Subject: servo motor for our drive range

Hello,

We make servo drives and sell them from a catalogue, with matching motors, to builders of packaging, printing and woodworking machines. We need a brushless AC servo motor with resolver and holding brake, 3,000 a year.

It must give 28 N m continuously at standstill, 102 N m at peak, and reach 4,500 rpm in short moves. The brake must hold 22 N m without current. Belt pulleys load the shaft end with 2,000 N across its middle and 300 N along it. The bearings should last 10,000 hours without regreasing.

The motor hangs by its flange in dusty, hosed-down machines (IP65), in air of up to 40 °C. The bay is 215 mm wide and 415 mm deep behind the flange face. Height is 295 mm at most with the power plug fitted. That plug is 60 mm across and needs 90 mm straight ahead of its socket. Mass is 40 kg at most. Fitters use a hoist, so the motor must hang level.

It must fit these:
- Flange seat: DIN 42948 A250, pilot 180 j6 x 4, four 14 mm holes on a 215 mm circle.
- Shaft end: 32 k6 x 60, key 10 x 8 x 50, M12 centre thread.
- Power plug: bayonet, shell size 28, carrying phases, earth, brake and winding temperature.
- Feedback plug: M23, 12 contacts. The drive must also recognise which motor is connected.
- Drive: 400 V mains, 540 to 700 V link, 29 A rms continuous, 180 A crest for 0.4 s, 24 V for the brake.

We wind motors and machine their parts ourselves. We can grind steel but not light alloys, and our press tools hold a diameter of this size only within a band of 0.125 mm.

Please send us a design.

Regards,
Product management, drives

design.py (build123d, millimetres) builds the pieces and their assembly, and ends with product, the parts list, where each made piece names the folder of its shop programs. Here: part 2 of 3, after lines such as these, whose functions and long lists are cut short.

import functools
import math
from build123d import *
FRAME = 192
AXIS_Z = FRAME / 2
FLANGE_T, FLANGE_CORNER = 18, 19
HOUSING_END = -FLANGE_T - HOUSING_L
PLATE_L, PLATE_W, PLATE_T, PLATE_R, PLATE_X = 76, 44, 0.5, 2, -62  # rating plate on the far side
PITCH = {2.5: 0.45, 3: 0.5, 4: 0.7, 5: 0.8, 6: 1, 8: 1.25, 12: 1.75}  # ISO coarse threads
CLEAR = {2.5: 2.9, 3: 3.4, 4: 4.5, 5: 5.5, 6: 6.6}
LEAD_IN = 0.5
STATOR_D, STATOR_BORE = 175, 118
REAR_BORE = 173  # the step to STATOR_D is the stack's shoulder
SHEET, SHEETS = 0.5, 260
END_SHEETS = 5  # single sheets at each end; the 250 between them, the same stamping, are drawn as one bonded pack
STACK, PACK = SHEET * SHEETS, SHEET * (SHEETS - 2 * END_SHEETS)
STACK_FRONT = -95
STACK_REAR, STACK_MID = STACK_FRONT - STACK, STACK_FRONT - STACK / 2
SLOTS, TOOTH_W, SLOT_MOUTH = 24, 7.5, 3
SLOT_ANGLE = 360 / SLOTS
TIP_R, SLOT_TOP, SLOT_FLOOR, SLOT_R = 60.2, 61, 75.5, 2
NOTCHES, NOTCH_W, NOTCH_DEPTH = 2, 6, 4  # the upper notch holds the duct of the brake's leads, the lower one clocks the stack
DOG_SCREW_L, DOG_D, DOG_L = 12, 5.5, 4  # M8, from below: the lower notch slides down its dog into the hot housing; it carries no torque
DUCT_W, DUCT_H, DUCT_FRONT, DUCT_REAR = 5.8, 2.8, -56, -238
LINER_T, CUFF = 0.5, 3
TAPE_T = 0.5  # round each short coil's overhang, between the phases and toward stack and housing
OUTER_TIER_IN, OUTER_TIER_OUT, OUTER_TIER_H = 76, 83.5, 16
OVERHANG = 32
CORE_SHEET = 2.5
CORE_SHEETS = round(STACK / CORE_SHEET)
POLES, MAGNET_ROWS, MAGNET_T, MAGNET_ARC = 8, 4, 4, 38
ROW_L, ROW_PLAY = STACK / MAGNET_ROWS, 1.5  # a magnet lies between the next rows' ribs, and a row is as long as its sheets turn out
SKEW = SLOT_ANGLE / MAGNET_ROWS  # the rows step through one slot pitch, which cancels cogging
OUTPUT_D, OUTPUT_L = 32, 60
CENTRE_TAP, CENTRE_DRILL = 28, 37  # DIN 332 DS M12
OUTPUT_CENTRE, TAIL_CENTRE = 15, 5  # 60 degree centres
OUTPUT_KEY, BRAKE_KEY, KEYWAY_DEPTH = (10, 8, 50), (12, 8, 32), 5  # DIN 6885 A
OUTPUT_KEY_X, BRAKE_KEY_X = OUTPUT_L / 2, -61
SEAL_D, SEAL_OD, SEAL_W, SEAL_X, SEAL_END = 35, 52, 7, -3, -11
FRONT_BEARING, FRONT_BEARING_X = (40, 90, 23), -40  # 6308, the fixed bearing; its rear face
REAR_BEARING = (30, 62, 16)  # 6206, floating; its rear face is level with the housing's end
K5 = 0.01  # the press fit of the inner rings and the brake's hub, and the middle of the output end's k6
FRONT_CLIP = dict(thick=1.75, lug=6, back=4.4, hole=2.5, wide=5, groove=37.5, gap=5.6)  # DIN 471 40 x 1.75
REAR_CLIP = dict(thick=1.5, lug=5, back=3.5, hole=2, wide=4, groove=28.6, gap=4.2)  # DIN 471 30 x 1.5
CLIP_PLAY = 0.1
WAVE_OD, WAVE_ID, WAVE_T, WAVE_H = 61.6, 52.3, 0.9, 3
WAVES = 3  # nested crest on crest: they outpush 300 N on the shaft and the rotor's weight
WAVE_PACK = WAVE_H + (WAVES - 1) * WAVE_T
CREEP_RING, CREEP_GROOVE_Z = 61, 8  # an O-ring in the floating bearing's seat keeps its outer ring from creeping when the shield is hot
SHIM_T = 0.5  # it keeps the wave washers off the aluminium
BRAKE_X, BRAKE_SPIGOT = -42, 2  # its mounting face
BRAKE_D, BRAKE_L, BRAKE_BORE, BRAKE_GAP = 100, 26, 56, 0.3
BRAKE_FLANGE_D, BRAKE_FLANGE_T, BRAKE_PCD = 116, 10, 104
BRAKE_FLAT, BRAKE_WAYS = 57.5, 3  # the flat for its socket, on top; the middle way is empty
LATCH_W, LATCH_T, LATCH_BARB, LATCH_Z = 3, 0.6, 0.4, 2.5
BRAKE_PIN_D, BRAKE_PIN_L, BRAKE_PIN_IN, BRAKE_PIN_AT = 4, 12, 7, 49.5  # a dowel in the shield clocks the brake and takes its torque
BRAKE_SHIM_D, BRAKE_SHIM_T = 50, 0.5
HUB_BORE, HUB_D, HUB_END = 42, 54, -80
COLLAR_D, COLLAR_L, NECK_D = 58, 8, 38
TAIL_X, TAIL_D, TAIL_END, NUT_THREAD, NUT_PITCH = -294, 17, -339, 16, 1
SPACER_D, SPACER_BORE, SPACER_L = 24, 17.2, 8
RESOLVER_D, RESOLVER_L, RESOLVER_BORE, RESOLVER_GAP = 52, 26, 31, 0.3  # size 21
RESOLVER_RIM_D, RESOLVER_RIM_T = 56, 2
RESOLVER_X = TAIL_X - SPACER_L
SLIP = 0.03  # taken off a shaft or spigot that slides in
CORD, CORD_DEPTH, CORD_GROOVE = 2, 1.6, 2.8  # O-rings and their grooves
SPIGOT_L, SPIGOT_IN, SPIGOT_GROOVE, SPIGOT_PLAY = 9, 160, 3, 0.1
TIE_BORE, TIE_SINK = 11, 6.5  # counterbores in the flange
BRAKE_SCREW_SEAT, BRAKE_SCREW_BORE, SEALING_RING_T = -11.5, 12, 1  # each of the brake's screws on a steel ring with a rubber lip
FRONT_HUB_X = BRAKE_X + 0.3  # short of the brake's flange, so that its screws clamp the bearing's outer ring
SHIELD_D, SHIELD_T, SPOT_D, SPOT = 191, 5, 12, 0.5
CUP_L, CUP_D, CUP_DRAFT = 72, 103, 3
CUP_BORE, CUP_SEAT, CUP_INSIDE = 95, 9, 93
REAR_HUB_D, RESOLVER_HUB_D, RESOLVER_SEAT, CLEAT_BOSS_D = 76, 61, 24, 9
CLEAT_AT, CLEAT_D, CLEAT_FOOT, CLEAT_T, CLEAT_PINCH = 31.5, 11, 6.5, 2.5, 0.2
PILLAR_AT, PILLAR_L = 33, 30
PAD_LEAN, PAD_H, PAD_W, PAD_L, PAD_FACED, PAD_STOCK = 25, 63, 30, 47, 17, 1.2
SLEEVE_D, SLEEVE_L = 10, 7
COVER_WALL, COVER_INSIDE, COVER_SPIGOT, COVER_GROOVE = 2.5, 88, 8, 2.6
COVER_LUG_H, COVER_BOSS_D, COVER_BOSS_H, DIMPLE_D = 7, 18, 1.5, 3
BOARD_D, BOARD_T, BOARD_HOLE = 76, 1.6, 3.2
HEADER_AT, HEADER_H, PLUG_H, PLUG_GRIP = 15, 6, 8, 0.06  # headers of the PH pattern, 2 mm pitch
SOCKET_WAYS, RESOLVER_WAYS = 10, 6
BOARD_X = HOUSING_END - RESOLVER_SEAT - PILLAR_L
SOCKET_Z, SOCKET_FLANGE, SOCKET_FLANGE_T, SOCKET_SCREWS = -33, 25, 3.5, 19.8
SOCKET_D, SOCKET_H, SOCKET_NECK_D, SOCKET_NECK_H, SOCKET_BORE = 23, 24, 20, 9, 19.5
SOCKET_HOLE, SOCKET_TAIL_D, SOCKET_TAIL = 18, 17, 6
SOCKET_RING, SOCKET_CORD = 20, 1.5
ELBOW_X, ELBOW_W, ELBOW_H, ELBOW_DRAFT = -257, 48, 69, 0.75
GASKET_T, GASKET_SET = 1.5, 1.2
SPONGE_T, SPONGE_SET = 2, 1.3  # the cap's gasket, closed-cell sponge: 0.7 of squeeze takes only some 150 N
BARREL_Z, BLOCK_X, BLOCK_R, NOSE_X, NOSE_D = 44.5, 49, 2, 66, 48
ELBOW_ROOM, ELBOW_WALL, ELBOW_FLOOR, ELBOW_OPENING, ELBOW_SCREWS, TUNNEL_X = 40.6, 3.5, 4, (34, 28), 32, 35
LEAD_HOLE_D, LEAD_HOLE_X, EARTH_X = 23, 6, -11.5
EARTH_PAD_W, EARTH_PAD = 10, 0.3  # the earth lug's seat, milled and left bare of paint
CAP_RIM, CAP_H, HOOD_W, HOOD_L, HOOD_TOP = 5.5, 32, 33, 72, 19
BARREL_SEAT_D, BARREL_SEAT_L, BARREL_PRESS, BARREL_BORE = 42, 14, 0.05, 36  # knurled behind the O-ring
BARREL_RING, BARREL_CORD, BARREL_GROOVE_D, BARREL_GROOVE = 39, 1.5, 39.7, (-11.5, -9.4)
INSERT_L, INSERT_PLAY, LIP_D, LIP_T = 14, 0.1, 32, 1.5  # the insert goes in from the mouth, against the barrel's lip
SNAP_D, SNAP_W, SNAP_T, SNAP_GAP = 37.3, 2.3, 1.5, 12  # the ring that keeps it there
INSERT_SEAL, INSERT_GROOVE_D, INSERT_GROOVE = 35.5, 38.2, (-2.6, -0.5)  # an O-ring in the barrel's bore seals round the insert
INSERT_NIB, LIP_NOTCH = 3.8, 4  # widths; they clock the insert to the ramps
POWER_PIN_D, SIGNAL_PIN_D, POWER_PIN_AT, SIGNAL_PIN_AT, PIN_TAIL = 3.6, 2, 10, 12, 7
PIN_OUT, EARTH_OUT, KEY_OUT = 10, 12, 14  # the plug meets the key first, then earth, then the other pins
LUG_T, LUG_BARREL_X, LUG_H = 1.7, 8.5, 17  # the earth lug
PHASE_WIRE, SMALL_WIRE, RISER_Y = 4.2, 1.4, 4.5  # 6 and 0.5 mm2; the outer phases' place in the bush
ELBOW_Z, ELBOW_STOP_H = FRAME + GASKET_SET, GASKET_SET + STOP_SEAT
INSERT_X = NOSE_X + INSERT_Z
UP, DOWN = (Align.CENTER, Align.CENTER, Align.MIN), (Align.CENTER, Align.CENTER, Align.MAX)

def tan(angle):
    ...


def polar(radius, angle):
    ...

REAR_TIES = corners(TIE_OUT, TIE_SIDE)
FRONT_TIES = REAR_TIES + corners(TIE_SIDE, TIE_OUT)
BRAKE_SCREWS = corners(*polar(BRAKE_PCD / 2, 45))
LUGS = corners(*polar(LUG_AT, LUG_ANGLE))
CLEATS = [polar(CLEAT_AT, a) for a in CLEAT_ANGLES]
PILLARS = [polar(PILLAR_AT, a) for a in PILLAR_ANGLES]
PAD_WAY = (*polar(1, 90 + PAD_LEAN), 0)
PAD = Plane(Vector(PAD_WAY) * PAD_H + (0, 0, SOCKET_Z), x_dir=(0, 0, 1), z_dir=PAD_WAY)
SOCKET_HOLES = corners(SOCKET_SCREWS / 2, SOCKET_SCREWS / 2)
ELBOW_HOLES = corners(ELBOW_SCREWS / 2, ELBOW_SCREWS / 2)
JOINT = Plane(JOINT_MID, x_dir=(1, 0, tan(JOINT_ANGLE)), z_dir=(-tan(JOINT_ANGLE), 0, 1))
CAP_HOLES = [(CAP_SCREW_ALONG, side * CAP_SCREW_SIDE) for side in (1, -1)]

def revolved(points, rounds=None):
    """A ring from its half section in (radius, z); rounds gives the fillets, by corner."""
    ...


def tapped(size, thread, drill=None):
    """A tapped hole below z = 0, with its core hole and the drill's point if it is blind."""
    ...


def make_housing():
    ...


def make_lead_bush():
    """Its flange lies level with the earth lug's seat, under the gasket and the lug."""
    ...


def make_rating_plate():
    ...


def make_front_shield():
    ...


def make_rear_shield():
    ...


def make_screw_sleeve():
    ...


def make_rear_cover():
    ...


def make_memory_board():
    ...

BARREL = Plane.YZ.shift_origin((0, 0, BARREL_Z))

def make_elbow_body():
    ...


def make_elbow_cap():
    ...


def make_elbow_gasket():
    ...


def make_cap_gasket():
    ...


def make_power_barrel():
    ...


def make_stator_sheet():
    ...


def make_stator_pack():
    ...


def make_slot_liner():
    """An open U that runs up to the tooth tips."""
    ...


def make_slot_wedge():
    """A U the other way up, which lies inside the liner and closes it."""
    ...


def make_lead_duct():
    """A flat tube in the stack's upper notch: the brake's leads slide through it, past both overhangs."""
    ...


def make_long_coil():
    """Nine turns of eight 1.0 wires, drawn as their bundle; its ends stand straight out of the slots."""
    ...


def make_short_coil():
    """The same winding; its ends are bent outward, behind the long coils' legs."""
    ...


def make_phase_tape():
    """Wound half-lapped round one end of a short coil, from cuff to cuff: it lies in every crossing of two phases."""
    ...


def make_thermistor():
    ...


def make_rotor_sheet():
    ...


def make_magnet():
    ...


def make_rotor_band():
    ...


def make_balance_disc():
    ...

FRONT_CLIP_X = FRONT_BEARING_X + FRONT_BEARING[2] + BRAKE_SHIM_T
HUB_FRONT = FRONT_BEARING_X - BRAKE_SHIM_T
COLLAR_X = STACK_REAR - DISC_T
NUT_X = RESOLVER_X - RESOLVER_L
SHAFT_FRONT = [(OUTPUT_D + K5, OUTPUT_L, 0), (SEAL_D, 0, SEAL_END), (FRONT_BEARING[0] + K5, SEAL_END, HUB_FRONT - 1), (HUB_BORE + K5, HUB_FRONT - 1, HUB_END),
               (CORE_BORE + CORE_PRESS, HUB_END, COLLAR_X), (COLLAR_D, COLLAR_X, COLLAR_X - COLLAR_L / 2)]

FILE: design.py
SHAFT_REAR = [(NUT_THREAD, TAIL_END, NUT_X + 2), (TAIL_D - SLIP, NUT_X + 2, TAIL_X), (REAR_BEARING[0] + K5, TAIL_X, HOUSING_END + REAR_BEARING[2]),
              (NECK_D, HOUSING_END + REAR_BEARING[2], COLLAR_X - COLLAR_L), (COLLAR_D, COLLAR_X - COLLAR_L, COLLAR_X - COLLAR_L / 2)]
# Grooves: diameter, lower end, width. Two circlips, and the relief of the M16 x 1 thread.
SHAFT_GROOVES = [(FRONT_CLIP["groove"], FRONT_CLIP_X, FRONT_CLIP["thick"] + CLIP_PLAY), (REAR_CLIP["groove"], HOUSING_END - REAR_CLIP["thick"] - CLIP_PLAY, REAR_CLIP["thick"] + CLIP_PLAY), (NUT_THREAD - 1.6, NUT_X - 0.5, 2.5)]


def stepped(steps):
    """The outline of a shaft's steps, each with its lead-in."""
    points = []
    for d, start, end in steps:
        if not points or d / 2 - LEAD_IN > points[-1][0]:
            points.append((d / 2 - LEAD_IN, start))
        points += [(d / 2, start + math.copysign(2 * LEAD_IN, end - start)), (d / 2, end)]
    return points


def make_shaft():
    with BuildPart() as shaft:
        add(revolved([(0, OUTPUT_L), *stepped(SHAFT_FRONT)[:-1], *stepped(SHAFT_REAR)[-2::-1], (0, TAIL_END)]))
        for d, z, width in SHAFT_GROOVES:
            add(revolved([(d / 2, z), (COLLAR_D, z), (COLLAR_D, z + width), (d / 2, z + width)]), mode=Mode.SUBTRACT)
        for d, z, (width, _, length) in ((OUTPUT_D, OUTPUT_KEY_X, OUTPUT_KEY), (HUB_BORE, BRAKE_KEY_X, BRAKE_KEY)):
            with BuildSketch(Plane((0, d / 2 - KEYWAY_DEPTH, z), x_dir=(0, 0, 1), z_dir=(0, 1, 0))):
                SlotOverall(length, width)
            extrude(amount=KEYWAY_DEPTH + 1, mode=Mode.SUBTRACT)
        with Locations((0, 0, OUTPUT_L)):
            add(tapped(12, CENTRE_TAP, CENTRE_DRILL), mode=Mode.SUBTRACT)
            Cone(0, OUTPUT_CENTRE / 2, OUTPUT_CENTRE / 2 / tan(30), align=DOWN, mode=Mode.SUBTRACT)
        with Locations((0, 0, TAIL_END)):
            Cone(TAIL_CENTRE / 2, 0, TAIL_CENTRE / 2 / tan(30), align=UP, mode=Mode.SUBTRACT)
    return shaft.part


def make_resolver_spacer():
    r, bore = SPACER_D / 2, SPACER_BORE / 2
    return revolved([(bore, 0), (r, 0), (r, SPACER_L - 0.3), (r - 0.3, SPACER_L), (bore, SPACER_L)])


def make_resolver_cleat():
    """Its head lies on the resolver's rim, z = 0; its foot is a little short of the shield, so that the screw pinches the rim."""
    head, foot, bore, low = CLEAT_D / 2, CLEAT_FOOT / 2, CLEAR[3] / 2, CLEAT_PINCH - RESOLVER_RIM_T
    return revolved([(bore, low), (foot, low), (foot, 0), (head, 0), (head, CLEAT_T), (bore, CLEAT_T)])


# Bought parts


def cap_screw(size, length):
    """ISO 4762."""
    head, key = {3: (5.5, 2.5), 4: (7, 3), 5: (8.5, 4), 6: (10, 5)}[size]
    r, tip = size / 2, 0.1 * size
    with BuildPart() as screw:
        add(revolved([(0, -length), (r - tip, -length), (r, tip - length), (r, 0), (head / 2, 0), (head / 2, size - tip), (head / 2 - tip, size), (0, size)]))
        with BuildSketch(Plane.XY.offset(size)):
            RegularPolygon(key / 2, 6, major_radius=False)
        extrude(amount=-0.55 * size, mode=Mode.SUBTRACT)
    return screw.part


def pan_screw(size, length):
    """ISO 7045."""
    head, high = {2.5: (5, 2.1), 3: (5.6, 2.4), 5: (9.5, 3.7)}[size]
    r, tip = size / 2, 0.12 * size
    with BuildPart() as screw:
        add(revolved([(0, -length), (r - tip, -length), (r, tip - length), (r, 0), (head / 2, 0), (head / 2, high), (0, high)], {5: 0.55 * high}))
        with BuildSketch(Plane.XY.offset(high)):
            Rectangle(head / 2, head / 8)
            Rectangle(head / 8, head / 2)
        extrude(amount=-0.6 * high, mode=Mode.SUBTRACT)
    return screw.part


def make_stator_screw():
    """ISO 4028, M8."""
    r, dog, shoulder = 8 / 2, DOG_D / 2, DOG_L - DOG_SCREW_L
    with BuildPart() as screw:
        add(revolved([(0, -DOG_SCREW_L), (dog, -DOG_SCREW_L), (dog, shoulder), (r - 0.6, shoulder), (r, shoulder + 0.6), (r, -0.6), (r - 0.6, 0), (0, 0)]))
        with BuildSketch():
            RegularPolygon(4 / 2, 6, major_radius=False)
        extrude(amount=-3, mode=Mode.SUBTRACT)
    return screw.part


def make_earth_washer():
    return revolved([(2.65, 0), (5, 0), (5, 0.5), (2.65, 0.5)])


def make_resolver_nut():
    with BuildPart() as nut:
        with BuildSketch():
            RegularPolygon(12, 6, major_radius=False)
        extrude(amount=8)
        add(revolved([(NUT_THREAD / 2, 0), (12, 0), (14, 1.5), (14, 6.5), (12, 8), (NUT_THREAD / 2, 8)]), mode=Mode.INTERSECT)
    return nut.part


def o_ring(bore, cord):
    with BuildPart() as ring:
        Torus((bore + cord) / 2, cord / 2)
    return ring.part


def ball_track(bore, outside, width):
    with BuildPart() as track:
        with Locations((0, 0, width / 2)):
            Torus((bore + outside) / 4, 0.15 * (outside - bore))
    return track.part


def bearing_inner(bore, outside, width):
    r, shoulder = bore / 2, bore / 2 + 0.16 * (outside - bore)
    with BuildPart() as ring:
        add(revolved([(r + 1, 0), (shoulder, 0), (shoulder, width), (r + 1, width), (r, width - 1), (r, 1)]))
        add(ball_track(bore, outside, width), mode=Mode.SUBTRACT)
    return ring.part


def bearing_outer(bore, outside, width):
    """With balls, cage and both shields."""
    r, shoulder, rim = outside / 2, bore / 2 + 0.16 * (outside - bore), outside / 2 - 0.14 * (outside - bore)
    with BuildPart() as ring:
        add(revolved([(shoulder + 0.2, 0.5), (rim, 0.5), (rim, 0), (r - 0.5, 0), (r, 0.5), (r, width - 0.5), (r - 0.5, width), (rim, width), (rim, width - 0.5), (shoulder + 0.2, width - 0.5)]))
        add(ball_track(bore, outside, width))
    return ring.part


def circlip(thick, lug, back, hole, wide, groove, gap):
    inner, across = groove / 2, gap / 2 + wide / 2
    with BuildPart() as ring:
        with BuildSketch() as flat:
            with Locations((0, 0.2 * back)):
                Circle(inner + 0.8 * back)
            with Locations((-across, -0.6 * inner), (across, -0.6 * inner)):
                Rectangle(wide, inner + lug, align=(Align.CENTER, Align.MAX))
            Circle(inner + lug, mode=Mode.INTERSECT)
            Circle(inner, mode=Mode.SUBTRACT)
            Rectangle(gap, inner + 2 * lug, align=(Align.CENTER, Align.MAX), mode=Mode.SUBTRACT)
            fillet(flat.vertices(), 0.15 * back)
            down = math.sqrt((inner + lug - hole) ** 2 - across**2)
            with Locations((-across, -down), (across, -down)):
                Circle(hole / 2, mode=Mode.SUBTRACT)
        extrude(amount=thick)
    return ring.part


def parallel_key(width, height, length):
    with BuildPart() as key:
        with BuildSketch():
            SlotOverall(length, width)
        extrude(amount=height)
        chamfer(key.faces().sort_by(Axis.Z)[0].edges() + key.faces().sort_by(Axis.Z)[-1].edges(), 0.5)
    return key.part


def make_wave_washer():
    wave = (WAVE_H - WAVE_T) / 2
    edges = [Edge.make_spline([(*polar(d / 2, a), wave + wave * math.cos(math.radians(3 * a))) for a in range(0, 360, 10)], periodic=True) for d in (WAVE_ID, WAVE_OD)]
    with BuildPart() as washer:
        extrude(Face.make_surface_from_curves(*edges), amount=WAVE_T, dir=(0, 0, 1))
    return washer.part


def make_shaft_seal():
    r, h, w = SEAL_D / 2, (SEAL_OD - SEAL_D) / 2, SEAL_W
    ring = [(0.93, 0), (1, 0.1), (1, 0.9), (0.93, 1), (0.76, 1), (0.72, 0.95), (0.72, 0.28)]
    lips = [(0.3, 0.28), (0.25, 0.42), (0.3, 0.56), (0.41, 0.6), (0.41, 0.72), (0.3, 0.76), (0.36, 0.8), (0.3, 0.95), (0.23, 0.95), (0, 0.72), (0.2, 0.28), (0.2, 0.18), (0, 0.1), (0, 0.04), (0.22, 0)]
    return revolved([(r + a * h, b * w) for a, b in ring] + [(r + a * w, b * w) for a, b in lips])


def make_sealing_ring():
    """Bonded seal M6, with its lip as squeezed."""
    return revolved([(3.35, 0), (5.5, 0), (5.5, SEALING_RING_T), (3.35, SEALING_RING_T)])


def make_brake_shim():
    r, bore = BRAKE_SHIM_D / 2, FRONT_BEARING[0] / 2 + 0.05
    return revolved([(bore, 0), (r, 0), (r, BRAKE_SHIM_T), (bore, BRAKE_SHIM_T)])


def make_brake_pin():
    """ISO 2338."""
    r, tip = BRAKE_PIN_D / 2, 0.1 * BRAKE_PIN_D
    return revolved([(0, 0), (r - tip, 0), (r, tip), (r, BRAKE_PIN_L - tip), (r - tip, BRAKE_PIN_L), (0, BRAKE_PIN_L)])


def make_bearing_shim():
    return revolved([(WAVE_ID / 2, 0), (WAVE_OD / 2, 0), (WAVE_OD / 2, SHIM_T), (WAVE_ID / 2, SHIM_T)])


def make_brake_body():
    """Yoke, coil and magnets; its spigot holds the front bearing's outer ring."""
    bore, r, flange, seat = BRAKE_BORE / 2, BRAKE_D / 2, BRAKE_FLANGE_D / 2, (FRONT_BEARING[1] - SLIP) / 2
    poles = [(r, -BRAKE_L), (r - 5, -BRAKE_L), (r - 5, 1 - BRAKE_L), (bore + 7, 1 - BRAKE_L), (bore + 7, -BRAKE_L), (bore, -BRAKE_L)]
    with BuildPart() as body:
        add(revolved([(bore, 0), (seat - 5, 0), (seat - 5, BRAKE_SPIGOT), (seat, BRAKE_SPIGOT), (seat, 0), (flange, 0), (flange, -BRAKE_FLANGE_T), (r, -BRAKE_FLANGE_T), *poles]))
        with Locations(*BRAKE_SCREWS):
            Hole(6 / 2, BRAKE_FLANGE_T)
        with Locations((0, BRAKE_FLAT)):
            Box(flange, flange, BRAKE_FLANGE_T, align=(Align.CENTER, Align.MIN, Align.MAX), mode=Mode.SUBTRACT)
        with BuildSketch():  # a radial slot for the dowel
            with Locations((0, -BRAKE_PIN_AT)):
                SlotCenterToCenter(0.6, BRAKE_PIN_D + SLIP, rotation=90)
        extrude(amount=BRAKE_PIN_IN - BRAKE_PIN_L - 1, mode=Mode.SUBTRACT)
    return body.part


def make_brake_hub():
    """Hub, flat spring and armature, drawn released."""
    bore, hub, r, face, end = HUB_BORE / 2, HUB_D / 2, BRAKE_D / 2, -BRAKE_L - BRAKE_GAP, HUB_END - BRAKE_X
    armature = [(hub, face - 5.7), (hub + 9, face - 5.7), (hub + 9, face - 5), (hub + 1, face - 5), (hub + 1, face), (r, face), (r, face - 5), (r - 8, face - 5)]
    with BuildPart() as rotor:
        add(revolved([(bore, HUB_FRONT - BRAKE_X), (hub, HUB_FRONT - BRAKE_X), *armature, (r - 8, end + 2), (hub, end), (bore, end)]))
        Box(BRAKE_KEY[0], bore + 3.3, 2 * -end, align=(Align.CENTER, Align.MIN, Align.CENTER), mode=Mode.SUBTRACT)
    return rotor.part


def make_resolver_stator():
    """z = 0 is the face of its rim that lies on the shield."""
    r, rim, bore, front = (RESOLVER_D - SLIP) / 2, RESOLVER_RIM_D / 2, RESOLVER_BORE / 2, RESOLVER_X - HOUSING_END + RESOLVER_SEAT
    back = front - RESOLVER_L
    return revolved([(bore, front), (r - LEAD_IN, front), (r, front - LEAD_IN), (r, 0), (rim, 0), (rim, -RESOLVER_RIM_T), (r - 1, -RESOLVER_RIM_T), (r - 1, back), (bore, back)])


def make_resolver_rotor():
    r, bore = RESOLVER_BORE / 2 - RESOLVER_GAP, TAIL_D / 2
    return revolved([(bore, 0), (r - 3, 0), (r - 3, 1), (r, 1), (r, RESOLVER_L - 1), (r - 3, RESOLVER_L - 1), (r - 3, RESOLVER_L), (bore, RESOLVER_L)])


def make_pillar():
    with BuildPart() as pillar:
        with BuildSketch():
            RegularPolygon(5.5 / 2, 6, major_radius=False, rotation=30)
        extrude(amount=PILLAR_L)
        add(revolved([(0, 0), (1.2, 0), (1.2, -0.75), (1.5, -0.75), (1.5, -5.7), (1.2, -6), (0, -6)]))
        with Locations((0, 0, PILLAR_L)):
            Hole(3 / 2, 6)
    return pillar.part


def make_socket_flange():
    ring, deep = SOCKET_RING / 2, 0.77 * SOCKET_CORD
    with BuildPart() as flange:
        with BuildSketch():
            RectangleRounded(SOCKET_FLANGE, SOCKET_FLANGE, 2.5)
            Circle(SOCKET_TAIL_D / 2, mode=Mode.SUBTRACT)
            with Locations(*SOCKET_HOLES):
                Circle(2.7 / 2, mode=Mode.SUBTRACT)
        extrude(amount=SOCKET_FLANGE_T)
        add(revolved([(ring, 0), (ring + 2, 0), (ring + 2, deep), (ring, deep)]), mode=Mode.SUBTRACT)
    return flange.part


def make_socket_shell():
    r, neck, tail, bore = SOCKET_D / 2, SOCKET_NECK_D / 2, SOCKET_TAIL_D / 2, SOCKET_BORE / 2
    outside = [(tail, -SOCKET_TAIL), (tail, SOCKET_FLANGE_T), (neck + 1, SOCKET_FLANGE_T), (neck + 1, SOCKET_FLANGE_T + 2), (neck, SOCKET_FLANGE_T + 2.5), (neck, SOCKET_NECK_H - 1), (r, SOCKET_NECK_H), (r, SOCKET_NECK_H + 2), (r - 0.5, SOCKET_NECK_H + 2.5), (r - 0.5, SOCKET_NECK_H + 3.5), (r, SOCKET_NECK_H + 4), (r, SOCKET_H - 0.6), (r - 0.6, SOCKET_H)]
    return revolved([*outside, (bore, SOCKET_H), (bore, SOCKET_NECK_H + 1), (tail - 1, SOCKET_NECK_H + 1), (tail - 1, -SOCKET_TAIL)])


def make_socket_insert():
    """Twelve socket contacts and the keyway that clocks the plug."""
    tail, top = SOCKET_TAIL_D / 2 - 1, SOCKET_H - 2
    with BuildPart() as insert:
        add(revolved([(0, -SOCKET_TAIL), (tail, -SOCKET_TAIL), (tail, SOCKET_NECK_H + 1), (SOCKET_BORE / 2 - 1, SOCKET_NECK_H + 1), (SOCKET_BORE / 2 - 1, top), (0, top)]))
        with Locations((0, 0, top)):
            for radius, count in ((6.2, 9), (2.4, 3)):
                with PolarLocations(radius, count):
                    CounterSinkHole(0.7, 1.2, 8)
            with Locations((-SOCKET_BORE / 2, 0)):
                Box(4, 2, 8, align=DOWN, mode=Mode.SUBTRACT)
    return insert.part


*PHASE_PINS, EARTH_PIN = [polar(POWER_PIN_AT, a) for a in (180, 270, 0, 90)]  # U, V, W, earth
SIGNAL_PINS = [polar(SIGNAL_PIN_AT, a) for a in (225, 315, 135, 45)]  # brake + and -, thermistor


def make_power_insert():
    r = (BARREL_BORE - INSERT_PLAY) / 2
    with BuildPart() as insert:
        add(revolved([(0, 0), (r - LEAD_IN, 0), (r, LEAD_IN), (r, INSERT_L), (0, INSERT_L)]))
        with Locations((0, BARREL_BORE / 2 - 2, INSERT_L)):  # the key that clocks the plug
            Box(3, 3, KEY_OUT, align=UP)
        with Locations((r - LEAD_IN - 0.1, 0)):
            Box(2.5, INSERT_NIB, LIP_T, align=(Align.MAX, Align.CENTER, Align.MAX))
        for pins, d in (([*PHASE_PINS, EARTH_PIN], POWER_PIN_D), (SIGNAL_PINS, SIGNAL_PIN_D)):
            with Locations(*pins):
                Cylinder(d / 2, INSERT_L, align=UP, mode=Mode.SUBTRACT)
    return insert.part


def make_insert_ring():
    """Its gap lies at the insert's key."""
    with BuildPart() as ring:
        with BuildSketch():
            Circle(SNAP_D / 2)
            Circle(SNAP_D / 2 - SNAP_W, mode=Mode.SUBTRACT)
            Rectangle(SNAP_GAP, SNAP_D, align=(Align.CENTER, Align.MIN), mode=Mode.SUBTRACT)
        extrude(amount=SNAP_T)
    return ring.part


def contact_pin(d, out=PIN_OUT):
    r, tip = d / 2, INSERT_L + out
    return revolved([(0, -PIN_TAIL), (r + 0.8, -PIN_TAIL), (r + 0.8, 0), (r, 0), (r, tip), (0, tip)], {4: 0.8 * r})


def header(ways):
    """2 mm pitch, top entry; the slot in one wall keys the plug."""
    with BuildPart() as shroud:
        Box(2 * ways + 1.9, 4.5, HEADER_H, align=UP)
        with Locations((0, 0, 1.5)):
            Box(2 * ways + 0.9, 3.5, HEADER_H, align=UP, mode=Mode.SUBTRACT)
            with Locations((0, 2)):
                Box(2 * ways - 3, 1, HEADER_H, align=UP, mode=Mode.SUBTRACT)
    return shroud.part


def plug(ways):
    with BuildPart() as housing:
        with Locations((0, 0, 1.5)):
            Box(2 * ways + 0.9 + PLUG_GRIP, 3.5 + PLUG_GRIP, PLUG_H - 1.5, align=UP)
            with Locations((0, 2)):
                Box(2 * ways - 3.2, 0.5, PLUG_H - 1.5, align=UP)
        with Locations((0, 0, PLUG_H)):
            Box(2 * ways + 1.8, 4.5, 1, align=DOWN)
    return housing.part


def make_brake_socket():
    with BuildPart() as socket:
        add(header(BRAKE_WAYS))
        with BuildSketch(Plane.YZ):  # the catch, with its lead-in
            Polygon((-2.25, LATCH_Z), (-2.25, LATCH_Z + 1.5), (-2.35 - LATCH_BARB, LATCH_Z + 0.2), (-2.35 - LATCH_BARB, LATCH_Z), align=None)
        extrude(amount=LATCH_W / 2, both=True)
    return socket.part


def make_brake_plug():
    inner = -2.4 - LATCH_BARB
    with BuildPart() as latched:
        add(plug(BRAKE_WAYS))
        with BuildSketch(Plane.YZ):  # the latch
            hook = [(inner, LATCH_Z - 0.05), (-2.35, LATCH_Z - 0.05), (-2.35, LATCH_Z - 0.3), (inner, LATCH_Z - 1.3), (inner - LATCH_T, LATCH_Z - 1.3)]
            Polygon((-2, PLUG_H), (-2, PLUG_H - 0.6), (inner, PLUG_H - 0.6), *hook, (inner - LATCH_T, PLUG_H), align=None)
        extrude(amount=LATCH_W / 2, both=True)
    return latched.part


def make_earth_lug():
    with BuildPart() as lug:
        with BuildSketch():
            Circle(4.75)
            Rectangle(LUG_BARREL_X + LUG_T / 2, 9.5, align=(Align.MIN, Align.CENTER))
            Circle(2.65, mode=Mode.SUBTRACT)
        extrude(amount=LUG_T)
        with Locations((LUG_BARREL_X, 0, 0)):
            Box(LUG_T, 5, LUG_H - 7, align=UP)
            with Locations((0, 0, LUG_H)):
                Cylinder(2.75, 9, align=DOWN)
    return lug.part


# Places


def on_axis(x, turn=0, back=False):
    """On the shaft's axis at x, turned about it; a piece's z points to the output end, or with back to the tail."""
    return Plane((x, 0, AXIS_Z), x_dir=(0, 1, 0), z_dir=(1, 0, 0)).location * Rot(0, 0, turn) * Rot(0, 180 * back, 0)


def around(x, places, back=False):
    return [on_axis(x) * Pos(u, v) * Rot(0, 180 * back, 0) for u, v in places]


def in_keyway(x, d):
    return Pos(x, 0, AXIS_Z + d / 2 - KEYWAY_DEPTH)


CUP_END = HOUSING_END - CUP_L
SEAT_X = HOUSING_END - RESOLVER_SEAT
ON_PAD = on_axis(HOUSING_END) * PAD.location
ON_ELBOW = Pos(ELBOW_X, 0, ELBOW_Z)
ON_JOINT = ON_ELBOW * JOINT.location
ON_INSERT = ON_ELBOW * BARREL.offset(INSERT_X).location
ON_BARREL = ON_ELBOW * BARREL.offset(NOSE_X).location
ON_LUG = Pos(ELBOW_X + EARTH_X, 0, FRAME - EARTH_PAD)
BRAKE_SOCKET_X = BRAKE_X - BRAKE_FLANGE_T / 2
BRAKE_SOCKET = Location((BRAKE_SOCKET_X, 0, AXIS_Z + BRAKE_FLAT), (0, 0, 90))
DUCT_R = STATOR_D / 2 - NOTCH_DEPTH + DUCT_H / 2
SLOT_ANGLES = [(k + 0.5) * SLOT_ANGLE for k in range(SLOTS)]
SHORT_ANGLES, LONG_ANGLES = range(0, 360, 60), range(30, 360, 60)
ROW_ANGLES = [(row - 1.5) * SKEW - row * 360 / POLES for row in range(MAGNET_ROWS)]
MAGNET_PLACES = [(STACK_REAR + row * ROW_L + ROW_PLAY / 2, pole * 360 / POLES + (row - 1.5) * SKEW) for row in range(MAGNET_ROWS) for pole in range(POLES)]  # north and south out by turns
GROOVE_MID = SPIGOT_GROOVE + CORD_GROOVE / 2
SOCKET_ANGLE, RESOLVER_ANGLE = 90 + PAD_LEAN, 270 + PAD_LEAN
SOCKET_HEADER, RESOLVER_HEADER = (on_axis(BOARD_X - BOARD_T, a - 90, back=True) * Pos(0, HEADER_AT) for a in (SOCKET_ANGLE, RESOLVER_ANGLE))
SHORT_END = STACK_REAR - CUFF + 0.5 - OUTER_TIER_H - TAPE_T  # the rear faces of the two tiers of coils
LONG_END = STACK_REAR - OVERHANG
SHORT_R, LONG_R, THERMISTOR_ANGLE = (OUTER_TIER_IN + OUTER_TIER_OUT) / 2, (SLOT_TOP + SLOT_FLOOR) / 2, 59
SQUEEZE, SPONGE_SQUEEZE = (GASKET_T - GASKET_SET) / 2, (SPONGE_T - SPONGE_SET) / 2


# Wiring

LINK_WIRE, LINK_LAYERS, LACING_D = 3.5, 4, 0.6
LOOP_RISE, LOOP_RUN = 18, 20
# Each lead's loop, from the elbow's base: the height where it leans back, how far back and aside it stands, and its top.
LOOPS = {"U": (19, -13, -10, 58), "V": (20, -3, 2, 55), "W": (12, -8, 10, 56), "earth": (24, -12, 3, 61),
         "brake +": (17, 1, -2, 58), "brake -": (24, -3, 6, 52), "thermistor 1": (3, -16, -5, 50), "thermistor 2": (9, -10, 8, 60)}


def point(x, radius, angle):
    y, z = polar(radius, angle)
    return x, y, AXIS_Z + z


def cable(d, finish, stations):
    return {"d": d, "finish": finish, "through": [["frame", list(at), list(way)] for at, way in stations]}


def lead(d, finish, *way):
    """A lead that runs straight from corner to corner, and bends at a little over three diameters."""
    way, radius = [Vector(p) for p in way], 3.2 * d
    headings = [(b - a).normalized() for a, b in zip(way, way[1:])]
    stations = [(way[0], headings[0])]
    for corner, into, out in zip(way[1:], headings, headings[1:]):
        half = math.radians(into.get_angle(out)) / 2
        reach, bulge = radius * math.tan(half), radius * (1 / math.cos(half) - 1)
        stations += [(corner - into * reach, into), (corner + (out - into).normalized() * bulge, (into + out).normalized()), (corner + out * reach, out)]
    return cable(d, finish, [*stations, (way[-1], headings[-1])])


def link(start, end, layer, d=LINK_WIRE):
    """A sleeved joint, laced to the rear overhang in its phase's layer, from the coil nearest one angle to the coil nearest another."""
    first, last = ((LONG_END - d / 2, LONG_R) if round(a / 30) % 2 else (SHORT_END - d / 2, SHORT_R) for a in (start, end))
    x = LONG_END - d / 2 - layer * (d + 1.5)
    stations = [first, ((first[0] + 5 * x) / 6, first[1]), (x, (SHORT_R + LONG_R) / 2), ((last[0] + 5 * x) / 6, last[1]), last]
    curve = Edge.make_spline([Vector(point(x, r, start + k * (end - start) / 4)) for k, (x, r) in enumerate(stations)])
    return cable(d, "yellow silicone", [(curve @ (k / 8), curve % (k / 8)) for k in range(9)])


def to_pin(x, y, loop, pin):
    """The last corners of a lead that rises at x, y into the elbow. Its loop in the cap's hood is long enough to crimp its pin and click it in outside the barrel."""
    (start, back, side, top), tail, level = loop, INSERT_X - PIN_TAIL, BARREL_Z + pin[1]
    corners = [(back, side, start + LOOP_RISE), (back, side, top), (back + LOOP_RUN, side, top), (tail - 12, pin[0], level), (tail, pin[0], level)]
    return [(x, y, ELBOW_Z + start), *[(ELBOW_X + u, v, ELBOW_Z + w) for u, v, w in corners]]

def lacing(end, way, beyond):
    """A glass cord that is stitched round an overhang at every second tooth; at the rear it takes in the joints, which reach beyond it."""
    inner, outer, top = SLOT_TOP - 0.5, OUTER_TIER_OUT + TAPE_T + 1.3, OVERHANG + beyond + 1.5
    turn = [(1, outer, 0), (top, outer, 0), (top, inner, 30), (1, inner, 30)]
    return lead(LACING_D, "white glass fibre", *[point(end + way * along, r, 15 + 30 * k + on) for k in range(SLOTS // 2) for along, r, on in turn], point(end + way, outer, 15))


def harness():
    hole, beside, top = ELBOW_X + LEAD_HOLE_X, SHORT_END - PHASE_WIRE / 2, AXIS_Z + SHORT_R
    u, v, w = PHASE_PINS
    probe, between, lug = SHORT_END - 2.5, hole + 5, ELBOW_X + EARTH_X + LUG_BARREL_X
    phases = [lead(PHASE_WIRE, "brown silicone", point(beside, SHORT_R, 113), (beside, -RISER_Y, top), *to_pin(beside, -RISER_Y, LOOPS["U"], u)),
              lead(PHASE_WIRE, "black silicone", point(hole - 1, SLOT_FLOOR - LINER_T, 90), *to_pin(hole - 1, 0, LOOPS["V"], v)),
              lead(PHASE_WIRE, "grey silicone", point(beside, SHORT_R, 67), (beside, RISER_Y, top), *to_pin(beside, RISER_Y, LOOPS["W"], w)),
              lead(PHASE_WIRE, "green silicone", (lug, 0, FRAME - EARTH_PAD + LUG_H), *to_pin(lug, 0, LOOPS["earth"], EARTH_PIN))]
    series = [link(first + way * (90 * k + 10), first + way * (90 * k + 80), layer) for first, way, layer in ((120, 1, 0), (90, 1, 1), (60, -1, 2)) for k in range(3)]
    star = [link(5, 42, 0), link(42, 140, 3)]
    brakes = [lead(SMALL_WIRE, colour, (BRAKE_SOCKET_X, 2 * y, AXIS_Z + BRAKE_FLAT + PLUG_H), (BRAKE_SOCKET_X, y, AXIS_Z + DUCT_R), (between, y, AXIS_Z + DUCT_R), *to_pin(between, y, LOOPS[name], pin))
              for name, y, colour, pin in (("brake +", -1, "red silicone", SIGNAL_PINS[0]), ("brake -", 1, "blue silicone", SIGNAL_PINS[1]))]
    probes = [lead(SMALL_WIRE, "white silicone", point(probe, SHORT_R + off, THERMISTOR_ANGLE), point(hole - 4 + off, SHORT_R + off, THERMISTOR_ANGLE), point(hole - 4 + off, SHORT_R + off, 75),
                   (hole - 4 + off, 6 * off, top + off), *to_pin(hole - 4 + off, 6 * off, LOOPS[name], pin))
              for name, off, pin in (("thermistor 1", -1, SIGNAL_PINS[2]), ("thermistor 2", 1, SIGNAL_PINS[3]))]
    rim, plugs, loop = (BOARD_D + COVER_INSIDE) / 4, BOARD_X - BOARD_T - PLUG_H, CUP_END - 5
    feedback = [lead(d, "grey plastic", point(x, r, a), point(x, rim, a), point(loop, rim, a), point(loop, HEADER_AT, a), point(plugs, HEADER_AT, a))
                for d, x, r, a in ((4, HOUSING_END + SOCKET_Z, PAD_H - SOCKET_TAIL, SOCKET_ANGLE), (3, NUT_X + 5, RESOLVER_D / 2 - 1, RESOLVER_ANGLE))]
    return phases + series + star + brakes + probes + feedback + [lacing(STACK_FRONT, 1, 0), lacing(STACK_REAR, -1, LINK_LAYERS * (LINK_WIRE + 1.5))]


def copies(name, count):
    return [f"{name}-{k + 1}" for k in range(count)]


def put(names, way=None, travel=30):
    return {"put": [names] if isinstance(names, str) else names, **({"from": list(way), "travel": travel} if way else {})}


def made(folder, material, finish, **more):
    return {"folder": folder, "material": material, "finish": finish, **more}


def bought(name, material, finish, grams, **more):
    return {"bought": name, "material": material, "finish": finish, "grams": grams, **more}


def thread(d, pitch, start, end, male=False):
    return {"male": male, "d": d, "pitch": pitch, "from": list(start), "to": list(end)}


if __name__ == "__main__":
    stator_sheet, rotor_sheet, liner, wedge, magnet = make_stator_sheet(), make_rotor_sheet(), make_slot_liner(), make_slot_wedge(), make_magnet()
    short_coil, long_coil, disc, sleeve, cleat, pillar = make_short_coil(), make_long_coil(), make_balance_disc(), make_screw_sleeve(), make_resolver_cleat(), make_pillar()
    tie_screw, brake_screw, elbow_screw, lid_screw = cap_screw(6, 25), cap_screw(6, 40), cap_screw(4, 12), cap_screw(3, 12)
    cleat_screw, board_screw, socket_screw, sealing_ring = pan_screw(3, 10), pan_screw(3, 6), pan_screw(2.5, 8), make_sealing_ring()
    power_pin, signal_pin, tape, brake_shim, wave_washer = contact_pin(POWER_PIN_D), contact_pin(SIGNAL_PIN_D), make_phase_tape(), make_brake_shim(), make_wave_washer()
    assembly = Compound(children=[
        on_axis(-FLANGE_T) * make_housing(),  # Housing-1
        on_axis(0) * make_front_shield(),  # Front shield-1
        on_axis(HOUSING_END) * make_rear_shield(),  # Rear shield-1
        on_axis(CUP_END, back=True) * make_rear_cover(),  # Rear cover-1
        Location((PLATE_X, FRAME / 2, AXIS_Z), (-90, 0, 0)) * make_rating_plate(),  # Rating plate-1
        *[place * sleeve for place in around(HOUSING_END - SHIELD_T, REAR_TIES, True)],  # Screw sleeve
        *[place * tie_screw for place in around(HOUSING_END - SHIELD_T - SLEEVE_L, REAR_TIES, True) + around(-TIE_SINK, FRONT_TIES)],  # Shield screw
        *[place * lid_screw for place in around(CUP_END - COVER_LUG_H, LUGS, True)],  # Cover screw
        on_axis(-FLANGE_T - GROOVE_MID) * o_ring(STATOR_D - 2 * CORD_DEPTH, CORD),  # Front O-ring-1
        on_axis(HOUSING_END + GROOVE_MID) * o_ring(REAR_BORE - 2 * CORD_DEPTH, CORD),  # Rear O-ring-1
        on_axis(CUP_END + COVER_GROOVE + CORD_GROOVE / 2) * o_ring(CUP_BORE - 2 * CORD_DEPTH, CORD),  # Cover O-ring-1
        *[on_axis(STACK_REAR + k * SHEET) * stator_sheet for k in [*range(END_SHEETS), *range(SHEETS - END_SHEETS, SHEETS)]],  # Stator sheet
        on_axis(STACK_MID - PACK / 2) * make_stator_pack(),  # Stator pack-1
        Location((STACK_MID, 0, 0), (180, 0, 0)) * make_stator_screw(),  # Stator screw-1
        on_axis(DUCT_REAR) * Pos(0, DUCT_R) * make_lead_duct(),  # Lead duct-1
        Pos(ELBOW_X + LEAD_HOLE_X, 0, FRAME - EARTH_PAD) * make_lead_bush(),  # Lead bush-1
        *[on_axis(STACK_MID, a) * liner for a in SLOT_ANGLES],  # Slot liner
        *[on_axis(STACK_MID, a) * wedge for a in SLOT_ANGLES],  # Slot wedge
        *[on_axis(STACK_MID, a) * short_coil for a in SHORT_ANGLES],  # Short coil
        *[on_axis(STACK_MID, a) * Rot(end, 0, 0) * tape for end in (180, 0) for a in SHORT_ANGLES],  # Phase tape
        *[on_axis(STACK_MID, a) * long_coil for a in LONG_ANGLES],  # Long coil
        on_axis(SHORT_END, THERMISTOR_ANGLE) * Location((SHORT_R, 0, 0), (0, 180, 90)) * make_thermistor(),  # Thermistor-1
        on_axis(0) * make_shaft(),  # Shaft-1
        *[on_axis(STACK_REAR + k * CORE_SHEET, ROW_ANGLES[k * MAGNET_ROWS // CORE_SHEETS]) * rotor_sheet for k in range(CORE_SHEETS)],  # Rotor sheet
        *[on_axis(x, angle) * magnet for x, angle in MAGNET_PLACES],  # Magnet
        on_axis(STACK_REAR) * make_rotor_band(),  # Rotor band-1
        on_axis(STACK_REAR, back=True) * disc,  # Balance disc-1
        on_axis(STACK_FRONT) * disc,  # Balance disc-2
        in_keyway(OUTPUT_KEY_X, OUTPUT_D) * parallel_key(*OUTPUT_KEY),  # Output key-1
        in_keyway(BRAKE_KEY_X, HUB_BORE) * parallel_key(*BRAKE_KEY),  # Brake key-1
        on_axis(BRAKE_X) * make_brake_body(),  # Brake body-1
        on_axis(BRAKE_X) * make_brake_hub(),  # Brake hub-1
        BRAKE_SOCKET * make_brake_socket(),  # Brake socket-1
        BRAKE_SOCKET * make_brake_plug(),  # Brake plug-1
        on_axis(FRONT_HUB_X + BRAKE_PIN_IN - BRAKE_PIN_L) * Pos(0, -BRAKE_PIN_AT) * make_brake_pin(),  # Brake pin-1
        *[on_axis(x) * brake_shim for x in (HUB_FRONT, FRONT_CLIP_X - BRAKE_SHIM_T)],  # Brake shim
        *[place * sealing_ring for place in around(BRAKE_SCREW_SEAT, BRAKE_SCREWS)],  # Sealing ring
        *[place * brake_screw for place in around(BRAKE_SCREW_SEAT + SEALING_RING_T, BRAKE_SCREWS)],  # Brake screw
        on_axis(FRONT_BEARING_X) * bearing_inner(*FRONT_BEARING),  # Front bearing inner ring-1
        on_axis(FRONT_BEARING_X) * bearing_outer(*FRONT_BEARING),  # Front bearing outer ring-1
        on_axis(FRONT_CLIP_X) * circlip(**FRONT_CLIP),  # Front circlip-1
        on_axis(HOUSING_END) * bearing_inner(*REAR_BEARING),  # Rear bearing inner ring-1
        on_axis(HOUSING_END) * bearing_outer(*REAR_BEARING),  # Rear bearing outer ring-1
        on_axis(HOUSING_END, back=True) * circlip(**REAR_CLIP),  # Rear circlip-1
        *[on_axis(HOUSING_END - WAVE_PACK + k * WAVE_T) * wave_washer for k in range(WAVES)],  # Wave washer
        on_axis(HOUSING_END - WAVE_PACK - SHIM_T) * make_bearing_shim(),  # Bearing shim-1
        on_axis(HOUSING_END + CREEP_GROOVE_Z) * o_ring(CREEP_RING, CORD),  # Bearing O-ring-1
        on_axis(SEAL_X, back=True) * make_shaft_seal(),  # Shaft seal-1
        on_axis(RESOLVER_X) * make_resolver_spacer(),  # Resolver spacer-1
        on_axis(NUT_X) * make_resolver_rotor(),  # Resolver rotor-1
        on_axis(SEAT_X) * make_resolver_stator(),  # Resolver stator-1
        on_axis(NUT_X, back=True) * make_resolver_nut(),  # Resolver nut-1
        *[place * cleat for place in around(SEAT_X - RESOLVER_RIM_T, CLEATS, True)],  # Resolver cleat
        *[place * cleat_screw for place in around(SEAT_X - RESOLVER_RIM_T - CLEAT_T, CLEATS, True)],  # Cleat screw
        *[place * pillar for place in around(SEAT_X, PILLARS, True)],  # Pillar
        on_axis(BOARD_X, back=True) * make_memory_board(),  # Memory board-1
        *[place * board_screw for place in around(BOARD_X - BOARD_T, PILLARS, True)],  # Board screw
        SOCKET_HEADER * header(SOCKET_WAYS),  # Socket header-1
        SOCKET_HEADER * plug(SOCKET_WAYS),  # Socket plug-1
        RESOLVER_HEADER * header(RESOLVER_WAYS),  # Resolver header-1
        RESOLVER_HEADER * plug(RESOLVER_WAYS),  # Resolver plug-1
        ON_PAD * make_socket_flange(),  # Socket flange-1
        ON_PAD * make_socket_shell(),  # Socket shell-1
        ON_PAD * make_socket_insert(),  # Socket insert-1
        ON_PAD * Pos(0, 0, 0.385 * SOCKET_CORD) * o_ring(SOCKET_RING, SOCKET_CORD),  # Socket O-ring-1
        *[ON_PAD * Pos(x, y, SOCKET_FLANGE_T) * socket_screw for x, y in SOCKET_HOLES],  # Socket screw
        Pos(ELBOW_X, 0, FRAME - SQUEEZE) * make_elbow_gasket(),  # Elbow gasket-1
        ON_ELBOW * make_elbow_body(),  # Elbow body-1
        *[ON_ELBOW * Pos(x, y, ELBOW_FLOOR) * elbow_screw for x, y in ELBOW_HOLES],  # Elbow screw
        ON_JOINT * Pos(0, 0, -SPONGE_SQUEEZE) * make_cap_gasket(),  # Cap gasket-1
        ON_JOINT * Pos(0, 0, SPONGE_SET) * make_elbow_cap(),  # Elbow cap-1
        *[ON_JOINT * Pos(x, y, SPONGE_SET + CAP_RIM) * lid_screw for x, y in CAP_HOLES],  # Cap screw
        ON_BARREL * make_power_barrel(),  # Power barrel-1
        ON_BARREL * Pos(0, 0, sum(BARREL_GROOVE) / 2) * o_ring(BARREL_RING, BARREL_CORD),  # Barrel O-ring-1
        ON_BARREL * Pos(0, 0, sum(INSERT_GROOVE) / 2) * o_ring(INSERT_SEAL, BARREL_CORD),  # Insert O-ring-1
        ON_INSERT * make_power_insert(),  # Power insert-1
        ON_INSERT * Pos(0, 0, INSERT_L) * make_insert_ring(),  # Insert ring-1
        *[ON_INSERT * Pos(x, y) * power_pin for x, y in PHASE_PINS],  # Power pin
        ON_INSERT * Pos(*EARTH_PIN) * contact_pin(POWER_PIN_D, EARTH_OUT),  # Earth pin-1
        *[ON_INSERT * Pos(x, y) * signal_pin for x, y in SIGNAL_PINS],  # Signal pin
        ON_LUG * make_earth_lug(),  # Earth lug-1
        ON_LUG * Pos(0, 0, LUG_T) * make_earth_washer(),  # Earth washer-1
        ON_LUG * Pos(0, 0, LUG_T + 0.5) * pan_screw(5, 10),  # Earth screw-1
    ])

    PAINT = "#38383b paint"
    BRAKE = "permanent-magnet holding brake 22 N m, 24 V 0.7 A, 100 x 39.5, bore 42, with a keyed socket"
    RESOLVER = "brushless resolver size 21, 5 V 6 kHz, bore 17"
    SOCKET = "flange socket M23 x 1, 12 contacts, 160 V 7 A, IP67"
    INSERT = "power connector insert, shell size 28, with 3 crimp pins 630 V 64 A, a leading earth pin and 4 crimp pins 250 V 10 A, sealed in their cavities"
    WIRE = "enamelled copper wire 1.0, class 200, wound to a coil of 9 turns of 8 strands"
    FRONT, REAR, ABOVE, BELOW, OFF_JOINT = (1, 0, 0), (-1, 0, 0), (0, 0, 1), (0, 0, -1), tuple(JOINT.z_dir)
    OFF_PAD = (0, *PAD_WAY[:2])
    stator_sheets, rotor_sheets, magnets = copies("Stator sheet", 2 * END_SHEETS), copies("Rotor sheet", CORE_SHEETS), copies("Magnet", POLES * MAGNET_ROWS)
    stack = [*stator_sheets[:END_SHEETS], "Stator pack-1", *stator_sheets[END_SHEETS:]]
    liners, wedges, pins = copies("Slot liner", SLOTS), copies("Slot wedge", SLOTS), [*copies("Power pin", 3), "Earth pin-1", *copies("Signal pin", 4)]
    tapes = copies("Phase tape", 12)
    coil_in_slot = [f"{'Long' if k % 4 in (0, 3) else 'Short'} coil-{(k // 4 if k % 4 in (0, 3) else (k + 2) // 4) % 6 + 1}" for k in range(SLOTS)]
    short_wedges, long_wedges = ([name for name, coil in zip(wedges, coil_in_slot) if coil.startswith(kind)] for kind in ("Short", "Long"))
    product = {
        "name": "AC servo motor, 192 flange, 28 N m, with resolver and holding brake",
        "yearly": 3000,
        "pieces": {
            "Housing": made("housing", "aluminium 6063-T6", PAINT),
            "Front shield": made("front_shield", "aluminium A356", PAINT),
            "Rear shield": made("rear_shield", "aluminium A356", PAINT),
            "Rear cover": made("rear_cover", "aluminium A380", PAINT),
            "Rating plate": made("rating_plate", "aluminium 1050-H14", "aluminium"),
            "Screw sleeve": made("screw_sleeve", "free-cutting steel 11SMnPb30", "blackened steel"),
            "Stator sheet": made("stator_sheet", "electrical steel M400-50A", "steel"),
            "Rotor sheet": made("rotor_sheet", "steel DC01", "steel"),
            "Slot liner": bought("aramid laminate 0.5, class H, formed to a slot liner", "aramid", "white plastic", 3),
            "Slot wedge": bought("aramid laminate 0.5, class H, formed to a slot wedge", "aramid", "white plastic", 1.1),
            "Lead duct": bought("aramid laminate 0.5, class H, formed to a flat tube", "aramid", "white plastic", 1.5),
            "Shaft": made("shaft", "steel C45", "steel"),
            "Balance disc": made("balance_disc", "steel C45", "steel"),
            "Resolver spacer": made("resolver_spacer", "stainless steel 303", "stainless steel"),
            "Resolver cleat": made("resolver_cleat", "stainless steel 303", "stainless steel"),
            "Memory board": made("memory_board", "FR4", "green plastic"),
            "Elbow body": made("elbow_body", "aluminium A380", PAINT),
            "Elbow cap": made("elbow_cap", "aluminium A380", PAINT),
            "Elbow gasket": made("elbow_gasket", "rubber FKM", "black rubber"),  # 60 Shore A
            "Cap gasket": made("cap_gasket", "foam", "black rubber"),  # closed-cell silicone sponge
            "Power barrel": made("power_barrel", "brass C360", "nickel"),
            "Lead bush": made("lead_bush", "PTFE", "white plastic"),
            "Stator pack": bought("bonded pack of 250 laminations M400-50A, 175 x 118 x 125, 24 slots", "electrical steel M400-50A", "steel", 8600),
            "Short coil": bought(WIRE, "copper", "copper", 225),
            "Long coil": bought(WIRE, "copper", "copper", 215),
            "Phase tape": bought("glass cloth tape 19 x 0.25, class H, 3 kV a layer, wound on half-lapped", "glass fibre", "white plastic", 3),
            "Thermistor": bought("NTC thermistor 10 k for motor windings, 200 C", "epoxy", "white plastic", 1),
            "Magnet": bought("neodymium arc magnet N38UH, R53.5 x 4 x 31, 38 degrees", "neodymium", "nickel", 34.4),  # glued on unmagnetised; the banded rotor is magnetised as a whole
            "Rotor band": bought("glass banding tape with epoxy, class H, wound on", "glass fibre", "#c9b878 plastic", 60),
            "Output key": bought("parallel key DIN6885 A 10 x 8 x 50, steel C45", "steel C45", "bright steel", 30),
            "Brake key": bought("parallel key DIN6885 A 12 x 8 x 32, steel C45", "steel C45", "bright steel", 22),
            "Brake body": bought(BRAKE, "steel", "zinc steel", 1100, threads=[thread(6, 1, (x, y, 0), (x, y, -BRAKE_FLANGE_T)) for x, y in BRAKE_SCREWS]),
            "Brake hub": bought(BRAKE, "steel", "nitrided grey steel", 550),
            "Brake socket": bought(BRAKE, "PPS-GF40", "black plastic", 0.3),
            "Brake plug": bought("keyed and latched crimp plug, 2 contacts, 250 V 3 A, 150 C", "PPS-GF40", "black plastic", 0.3),
            "Brake pin": {"bought": "ISO2338 4x12"},
            "Brake shim": bought("shim ring 40 x 50 x 0.5, steel, DIN 988", "steel", "bright steel", 2.8),
            "Front bearing inner ring": bought("deep groove ball bearing 6308-2Z C3, 40 x 90 x 23, polyurea grease 160 C", "bearing steel", "steel", 200),
            "Front bearing outer ring": bought("deep groove ball bearing 6308-2Z C3, 40 x 90 x 23, polyurea grease 160 C", "bearing steel", "steel", 440),
            "Rear bearing inner ring": bought("deep groove ball bearing 6206-2Z C3, 30 x 62 x 16, polyurea grease 160 C", "bearing steel", "steel", 65),
            "Rear bearing outer ring": bought("deep groove ball bearing 6206-2Z C3, 30 x 62 x 16, polyurea grease 160 C", "bearing steel", "steel", 135),
            "Front circlip": bought("shaft circlip DIN 471 40 x 1.75, groove 37.5 x 1.85", "spring steel", "blackened spring steel", 6.01, flexible=True),
            "Rear circlip": bought("shaft circlip DIN 471 30 x 1.5, groove 28.6 x 1.6", "spring steel", "blackened spring steel", 3.16, flexible=True),
            "Wave washer": bought("wave spring washer for bearing 6206, 61.6 x 52.3 x 0.9, 250 N", "spring steel", "bright steel", 5.9),
            "Shaft seal": bought("rotary shaft seal 35 x 52 x 7, type AS, fkm", "rubber FKM", "brown rubber", 18),
            "Bearing shim": bought("hardened bearing shim 61.6 x 52.3 x 0.5", "spring steel", "bright steel", 3.3),
            "Sealing ring": bought("bonded seal M6, 6.7 x 11 x 1, FKM, 400 bar", "zinc steel", "zinc steel", 0.34),
            "Resolver stator": bought(RESOLVER, "steel", "steel", 190),
            "Resolver rotor": bought(RESOLVER, "steel", "copper", 80),
            "Pillar": bought("male-female hexagon standoff M3 x 30 + 6, 5.5 across flats, brass", "brass", "brass", 6.68, threads=[thread(3, 0.5, (0, 0, -0.75), (0, 0, -6), True), thread(3, 0.5, (0, 0, PILLAR_L), (0, 0, PILLAR_L - 6))]),
            "Socket header": bought("keyed header, 2 mm pitch, 10 ways, 100 V 2 A, 125 C", "PPS-GF40", "white plastic", 0.6),
            "Socket plug": bought("keyed crimp plug, 2 mm pitch, 10 ways, 100 V 2 A, 125 C", "PPS-GF40", "white plastic", 0.6),
            "Resolver header": bought("keyed header, 2 mm pitch, 6 ways, 100 V 2 A, 125 C", "PPS-GF40", "white plastic", 0.4),
            "Resolver plug": bought("keyed crimp plug, 2 mm pitch, 6 ways, 100 V 2 A, 125 C", "PPS-GF40", "white plastic", 0.4),
            "Socket flange": bought(SOCKET, "zinc", PAINT, 8),
            "Socket shell": bought(SOCKET, "brass", "nickel", 27, threads=[thread(SOCKET_D, 1, (0, 0, SOCKET_H), (0, 0, SOCKET_NECK_H + 4), True)]),
            "Socket insert": bought(SOCKET, "PBT-GF30 V0", "#7a6248 plastic", 10),
            "Power insert": bought(INSERT, "PA6-GF30 V0", "black plastic", 22),
            "Power pin": bought(INSERT, "brass", "gold", 3),
            "Earth pin": bought(INSERT, "brass", "gold", 3),
            "Signal pin": bought(INSERT, "brass", "gold", 1),
            "Insert ring": bought("snap ring for bores SB 36, 2.3 x 1.5, groove 37.3 x 1.6", "spring steel", "blackened spring steel", 2.6, flexible=True),
            "Earth lug": bought("bare ring terminal 6 mm2, M5, angled 90 degrees", "copper, tinned", "tin", 2.5),
            "Front O-ring": bought("O-ring 168 x 2, FKM 75", "rubber FKM", "black rubber", 3.1),  # drawn as stretched by 2% onto its groove, as the next two
            "Rear O-ring": bought("O-ring 166 x 2, FKM 75", "rubber FKM", "black rubber", 3.1),
            "Cover O-ring": bought("O-ring 90 x 2, FKM 75", "rubber FKM", "black rubber", 1.7),
            "Bearing O-ring": {"bought": "ORING 61x2", "material": "rubber FKM"},
            "Socket O-ring": {"bought": "ORING 20x1.5", "material": "rubber FKM"},
            "Barrel O-ring": {"bought": "ORING 39x1.5", "material": "rubber FKM"},
            "Insert O-ring": {"bought": "ORING 35.5x1.5", "material": "rubber FKM"},
            # Every screw but the earth screw goes in with thread locker.
            "Shield screw": {"bought": "ISO4762 M6x25", "finish": "blackened steel"},
            "Brake screw": {"bought": "ISO4762 M6x40", "finish": "blackened steel"},
            "Cover screw": {"bought": "ISO4762 M3x12", "finish": "blackened steel"},
            "Cap screw": {"bought": "ISO4762 M3x12"},
            "Elbow screw": {"bought": "ISO4762 M4x12"},
            "Cleat screw": {"bought": "ISO7045 M3x10"},
            "Board screw": {"bought": "ISO7045 M3x6"},
            "Socket screw": {"bought": "ISO7045 M2.5x8", "finish": "blackened steel"},
            "Earth screw": {"bought": "ISO7045 M5x10"},
            "Stator screw": bought("set screw with dog point ISO 4028 M8 x 12, 45H", "steel", "blackened steel", 3, threads=[thread(8, PITCH[8], (0, 0, 0), (0, 0, DOG_L - DOG_SCREW_L), True)]),
            "Earth washer": {"bought": "DIN137 M5"},
            "Resolver nut": {"bought": "ISO4035 M16x1"},
        },
        "bodies": {
            "frame": ["Housing-1"],
            "rotor": ["Shaft-1", *rotor_sheets, *magnets, "Rotor band-1", *copies("Balance disc", 2), "Output key-1", "Brake key-1", "Brake hub-1", "Front bearing inner ring-1", "Rear bearing inner ring-1",
                      *copies("Brake shim", 2), "Front circlip-1", "Rear circlip-1", "Resolver spacer-1", "Resolver rotor-1", "Resolver nut-1"],
        },
        "joins": [
            *[[name, "Housing-1", "press"] for name in stack],  # shrunk in
            *[[a, b, "glue"] for a, b in zip(stack, stack[1:])],  # bonding varnish
            *[[name, "Stator pack-1", "glue"] for name in liners],  # impregnating resin, as the next five
            *[[name, coil, "glue"] for name, coil in zip(liners, coil_in_slot)],
            *[[name, coil, "glue"] for name, coil in zip(wedges, coil_in_slot)],
            *[[name, f"Short coil-{k % 6 + 1}", "glue"] for k, name in enumerate(tapes)],
            ["Lead duct-1", "Stator pack-1", "glue"],
            ["Thermistor-1", "Phase tape-2", "glue"],
            ["Stator screw-1", "Housing-1", "glue"],  # thread sealant
            *[[name, "Shaft-1", "press"] for name in [*rotor_sheets, *copies("Balance disc", 2), "Output key-1", "Brake key-1", "Brake hub-1", "Front bearing inner ring-1", "Rear bearing inner ring-1"]],
            *[[name, rotor_sheets[int((k // POLES + 0.5) * CORE_SHEETS / MAGNET_ROWS)], "glue"] for k, name in enumerate(magnets)],
            *[[name, "Rotor band-1", "glue"] for name in magnets],
            ["Resolver nut-1", "Shaft-1", "glue"],  # thread locker
            ["Shaft seal-1", "Front shield-1", "press"],
            ["Brake pin-1", "Front shield-1", "press"],
            ["Power barrel-1", "Elbow body-1", "press"],
            ["Rating plate-1", "Housing-1", "glue"],
            ["Socket header-1", "Memory board-1", "solder"],
            ["Resolver header-1", "Memory board-1", "solder"],
            ["Socket plug-1", "Socket header-1", "press"],  # plugged and held by friction, as the next
            ["Resolver plug-1", "Resolver header-1", "press"],
            ["Brake socket-1", "Brake body-1", "glue"],  # potted with the coil by the brake's maker
            ["Brake plug-1", "Brake socket-1", "snap"],
        ],
        "joints": [{"name": "shaft", "type": "hinge", "on": "frame", "moves": "rotor", "at": [0, 0, AXIS_Z], "axis": [1, 0, 0]}],
        # 28 N m is the continuous torque at standstill, where the winding loses 160 W. Iron loss takes more of the cooling as the speed rises, so the continuous
        # torque falls, to some 6 N m at 4000 rpm; 4500 rpm is for short moves. The drive reads the thermistor and stops at 155 C (class F).
        "drives": [{"joint": "shaft", "by": ["Long coil-1", "Magnet-1"], "rated": 28, "peak": 102, "speed": 4500 * 6, "brake": True}],
        # Supplies, all from the servo drive in its cabinet, which also holds the stop circuit (it removes torque and drops the brake):
        #   U, V, W: inverter on a 540 to 700 V link, 29 A rms at standstill, 180 A crest for 0.4 s; power pins 1 to 3, 6 mm2 leads, four coils in series a phase, in star
        #   earth: the leading pin, 6 mm2, to its own screw on a bare pad of the housing; from there through bare collars to elbow and cap, and through the knurl to the barrel
        #   brake: 24 V 0.7 A from the drive's brake output; signal pins 1 and 2, 0.5 mm2, through the duct to the latched plug on its flange
        #   thermistor: the drive's temperature input; signal pins 3 and 4
        #   resolver: 5 V 6 kHz 50 mA excitation, sine and cosine; M23 socket, ten-core FEP lead, memory board, six-core FEP lead
        #   memory board: assumed 8 V 10 mA, clock and data from the drive's feedback port, to be settled with its chips; M23 socket, ten-core lead
        "cables": harness(),
        "order": [
            put("Housing-1"), put("Stator screw-1", BELOW, 20),
            {"group": "stator", "steps": [
                put(stack[0]), *[put(name, FRONT, 5) for name in stack[1:]],  # on a keyed mandrel, and baked under pressure
                put(liners, FRONT, STACK + 10), put("Lead duct-1", ABOVE, 10),
                put(short_wedges, FRONT, STACK + 10), {"put": copies("Short coil", 6), "in_place": "wound"},  # the inserter draws a tier's wedges and coils in with one stroke
                {"put": tapes, "in_place": "wound"},
                put(long_wedges, FRONT, STACK + 40), {"put": copies("Long coil", 6), "in_place": "wound"},
                put("Thermistor-1", REAR, 25)]},  # then joined, laced and impregnated
            put("@stator", FRONT, 265),  # the housing is at 170 C, 0.31 wider than the stack
            put("Lead bush-1", ABOVE),
            {"group": "flange", "steps": [put("Front shield-1"), put("Front O-ring-1", REAR), put("Brake pin-1", REAR, 15)]},
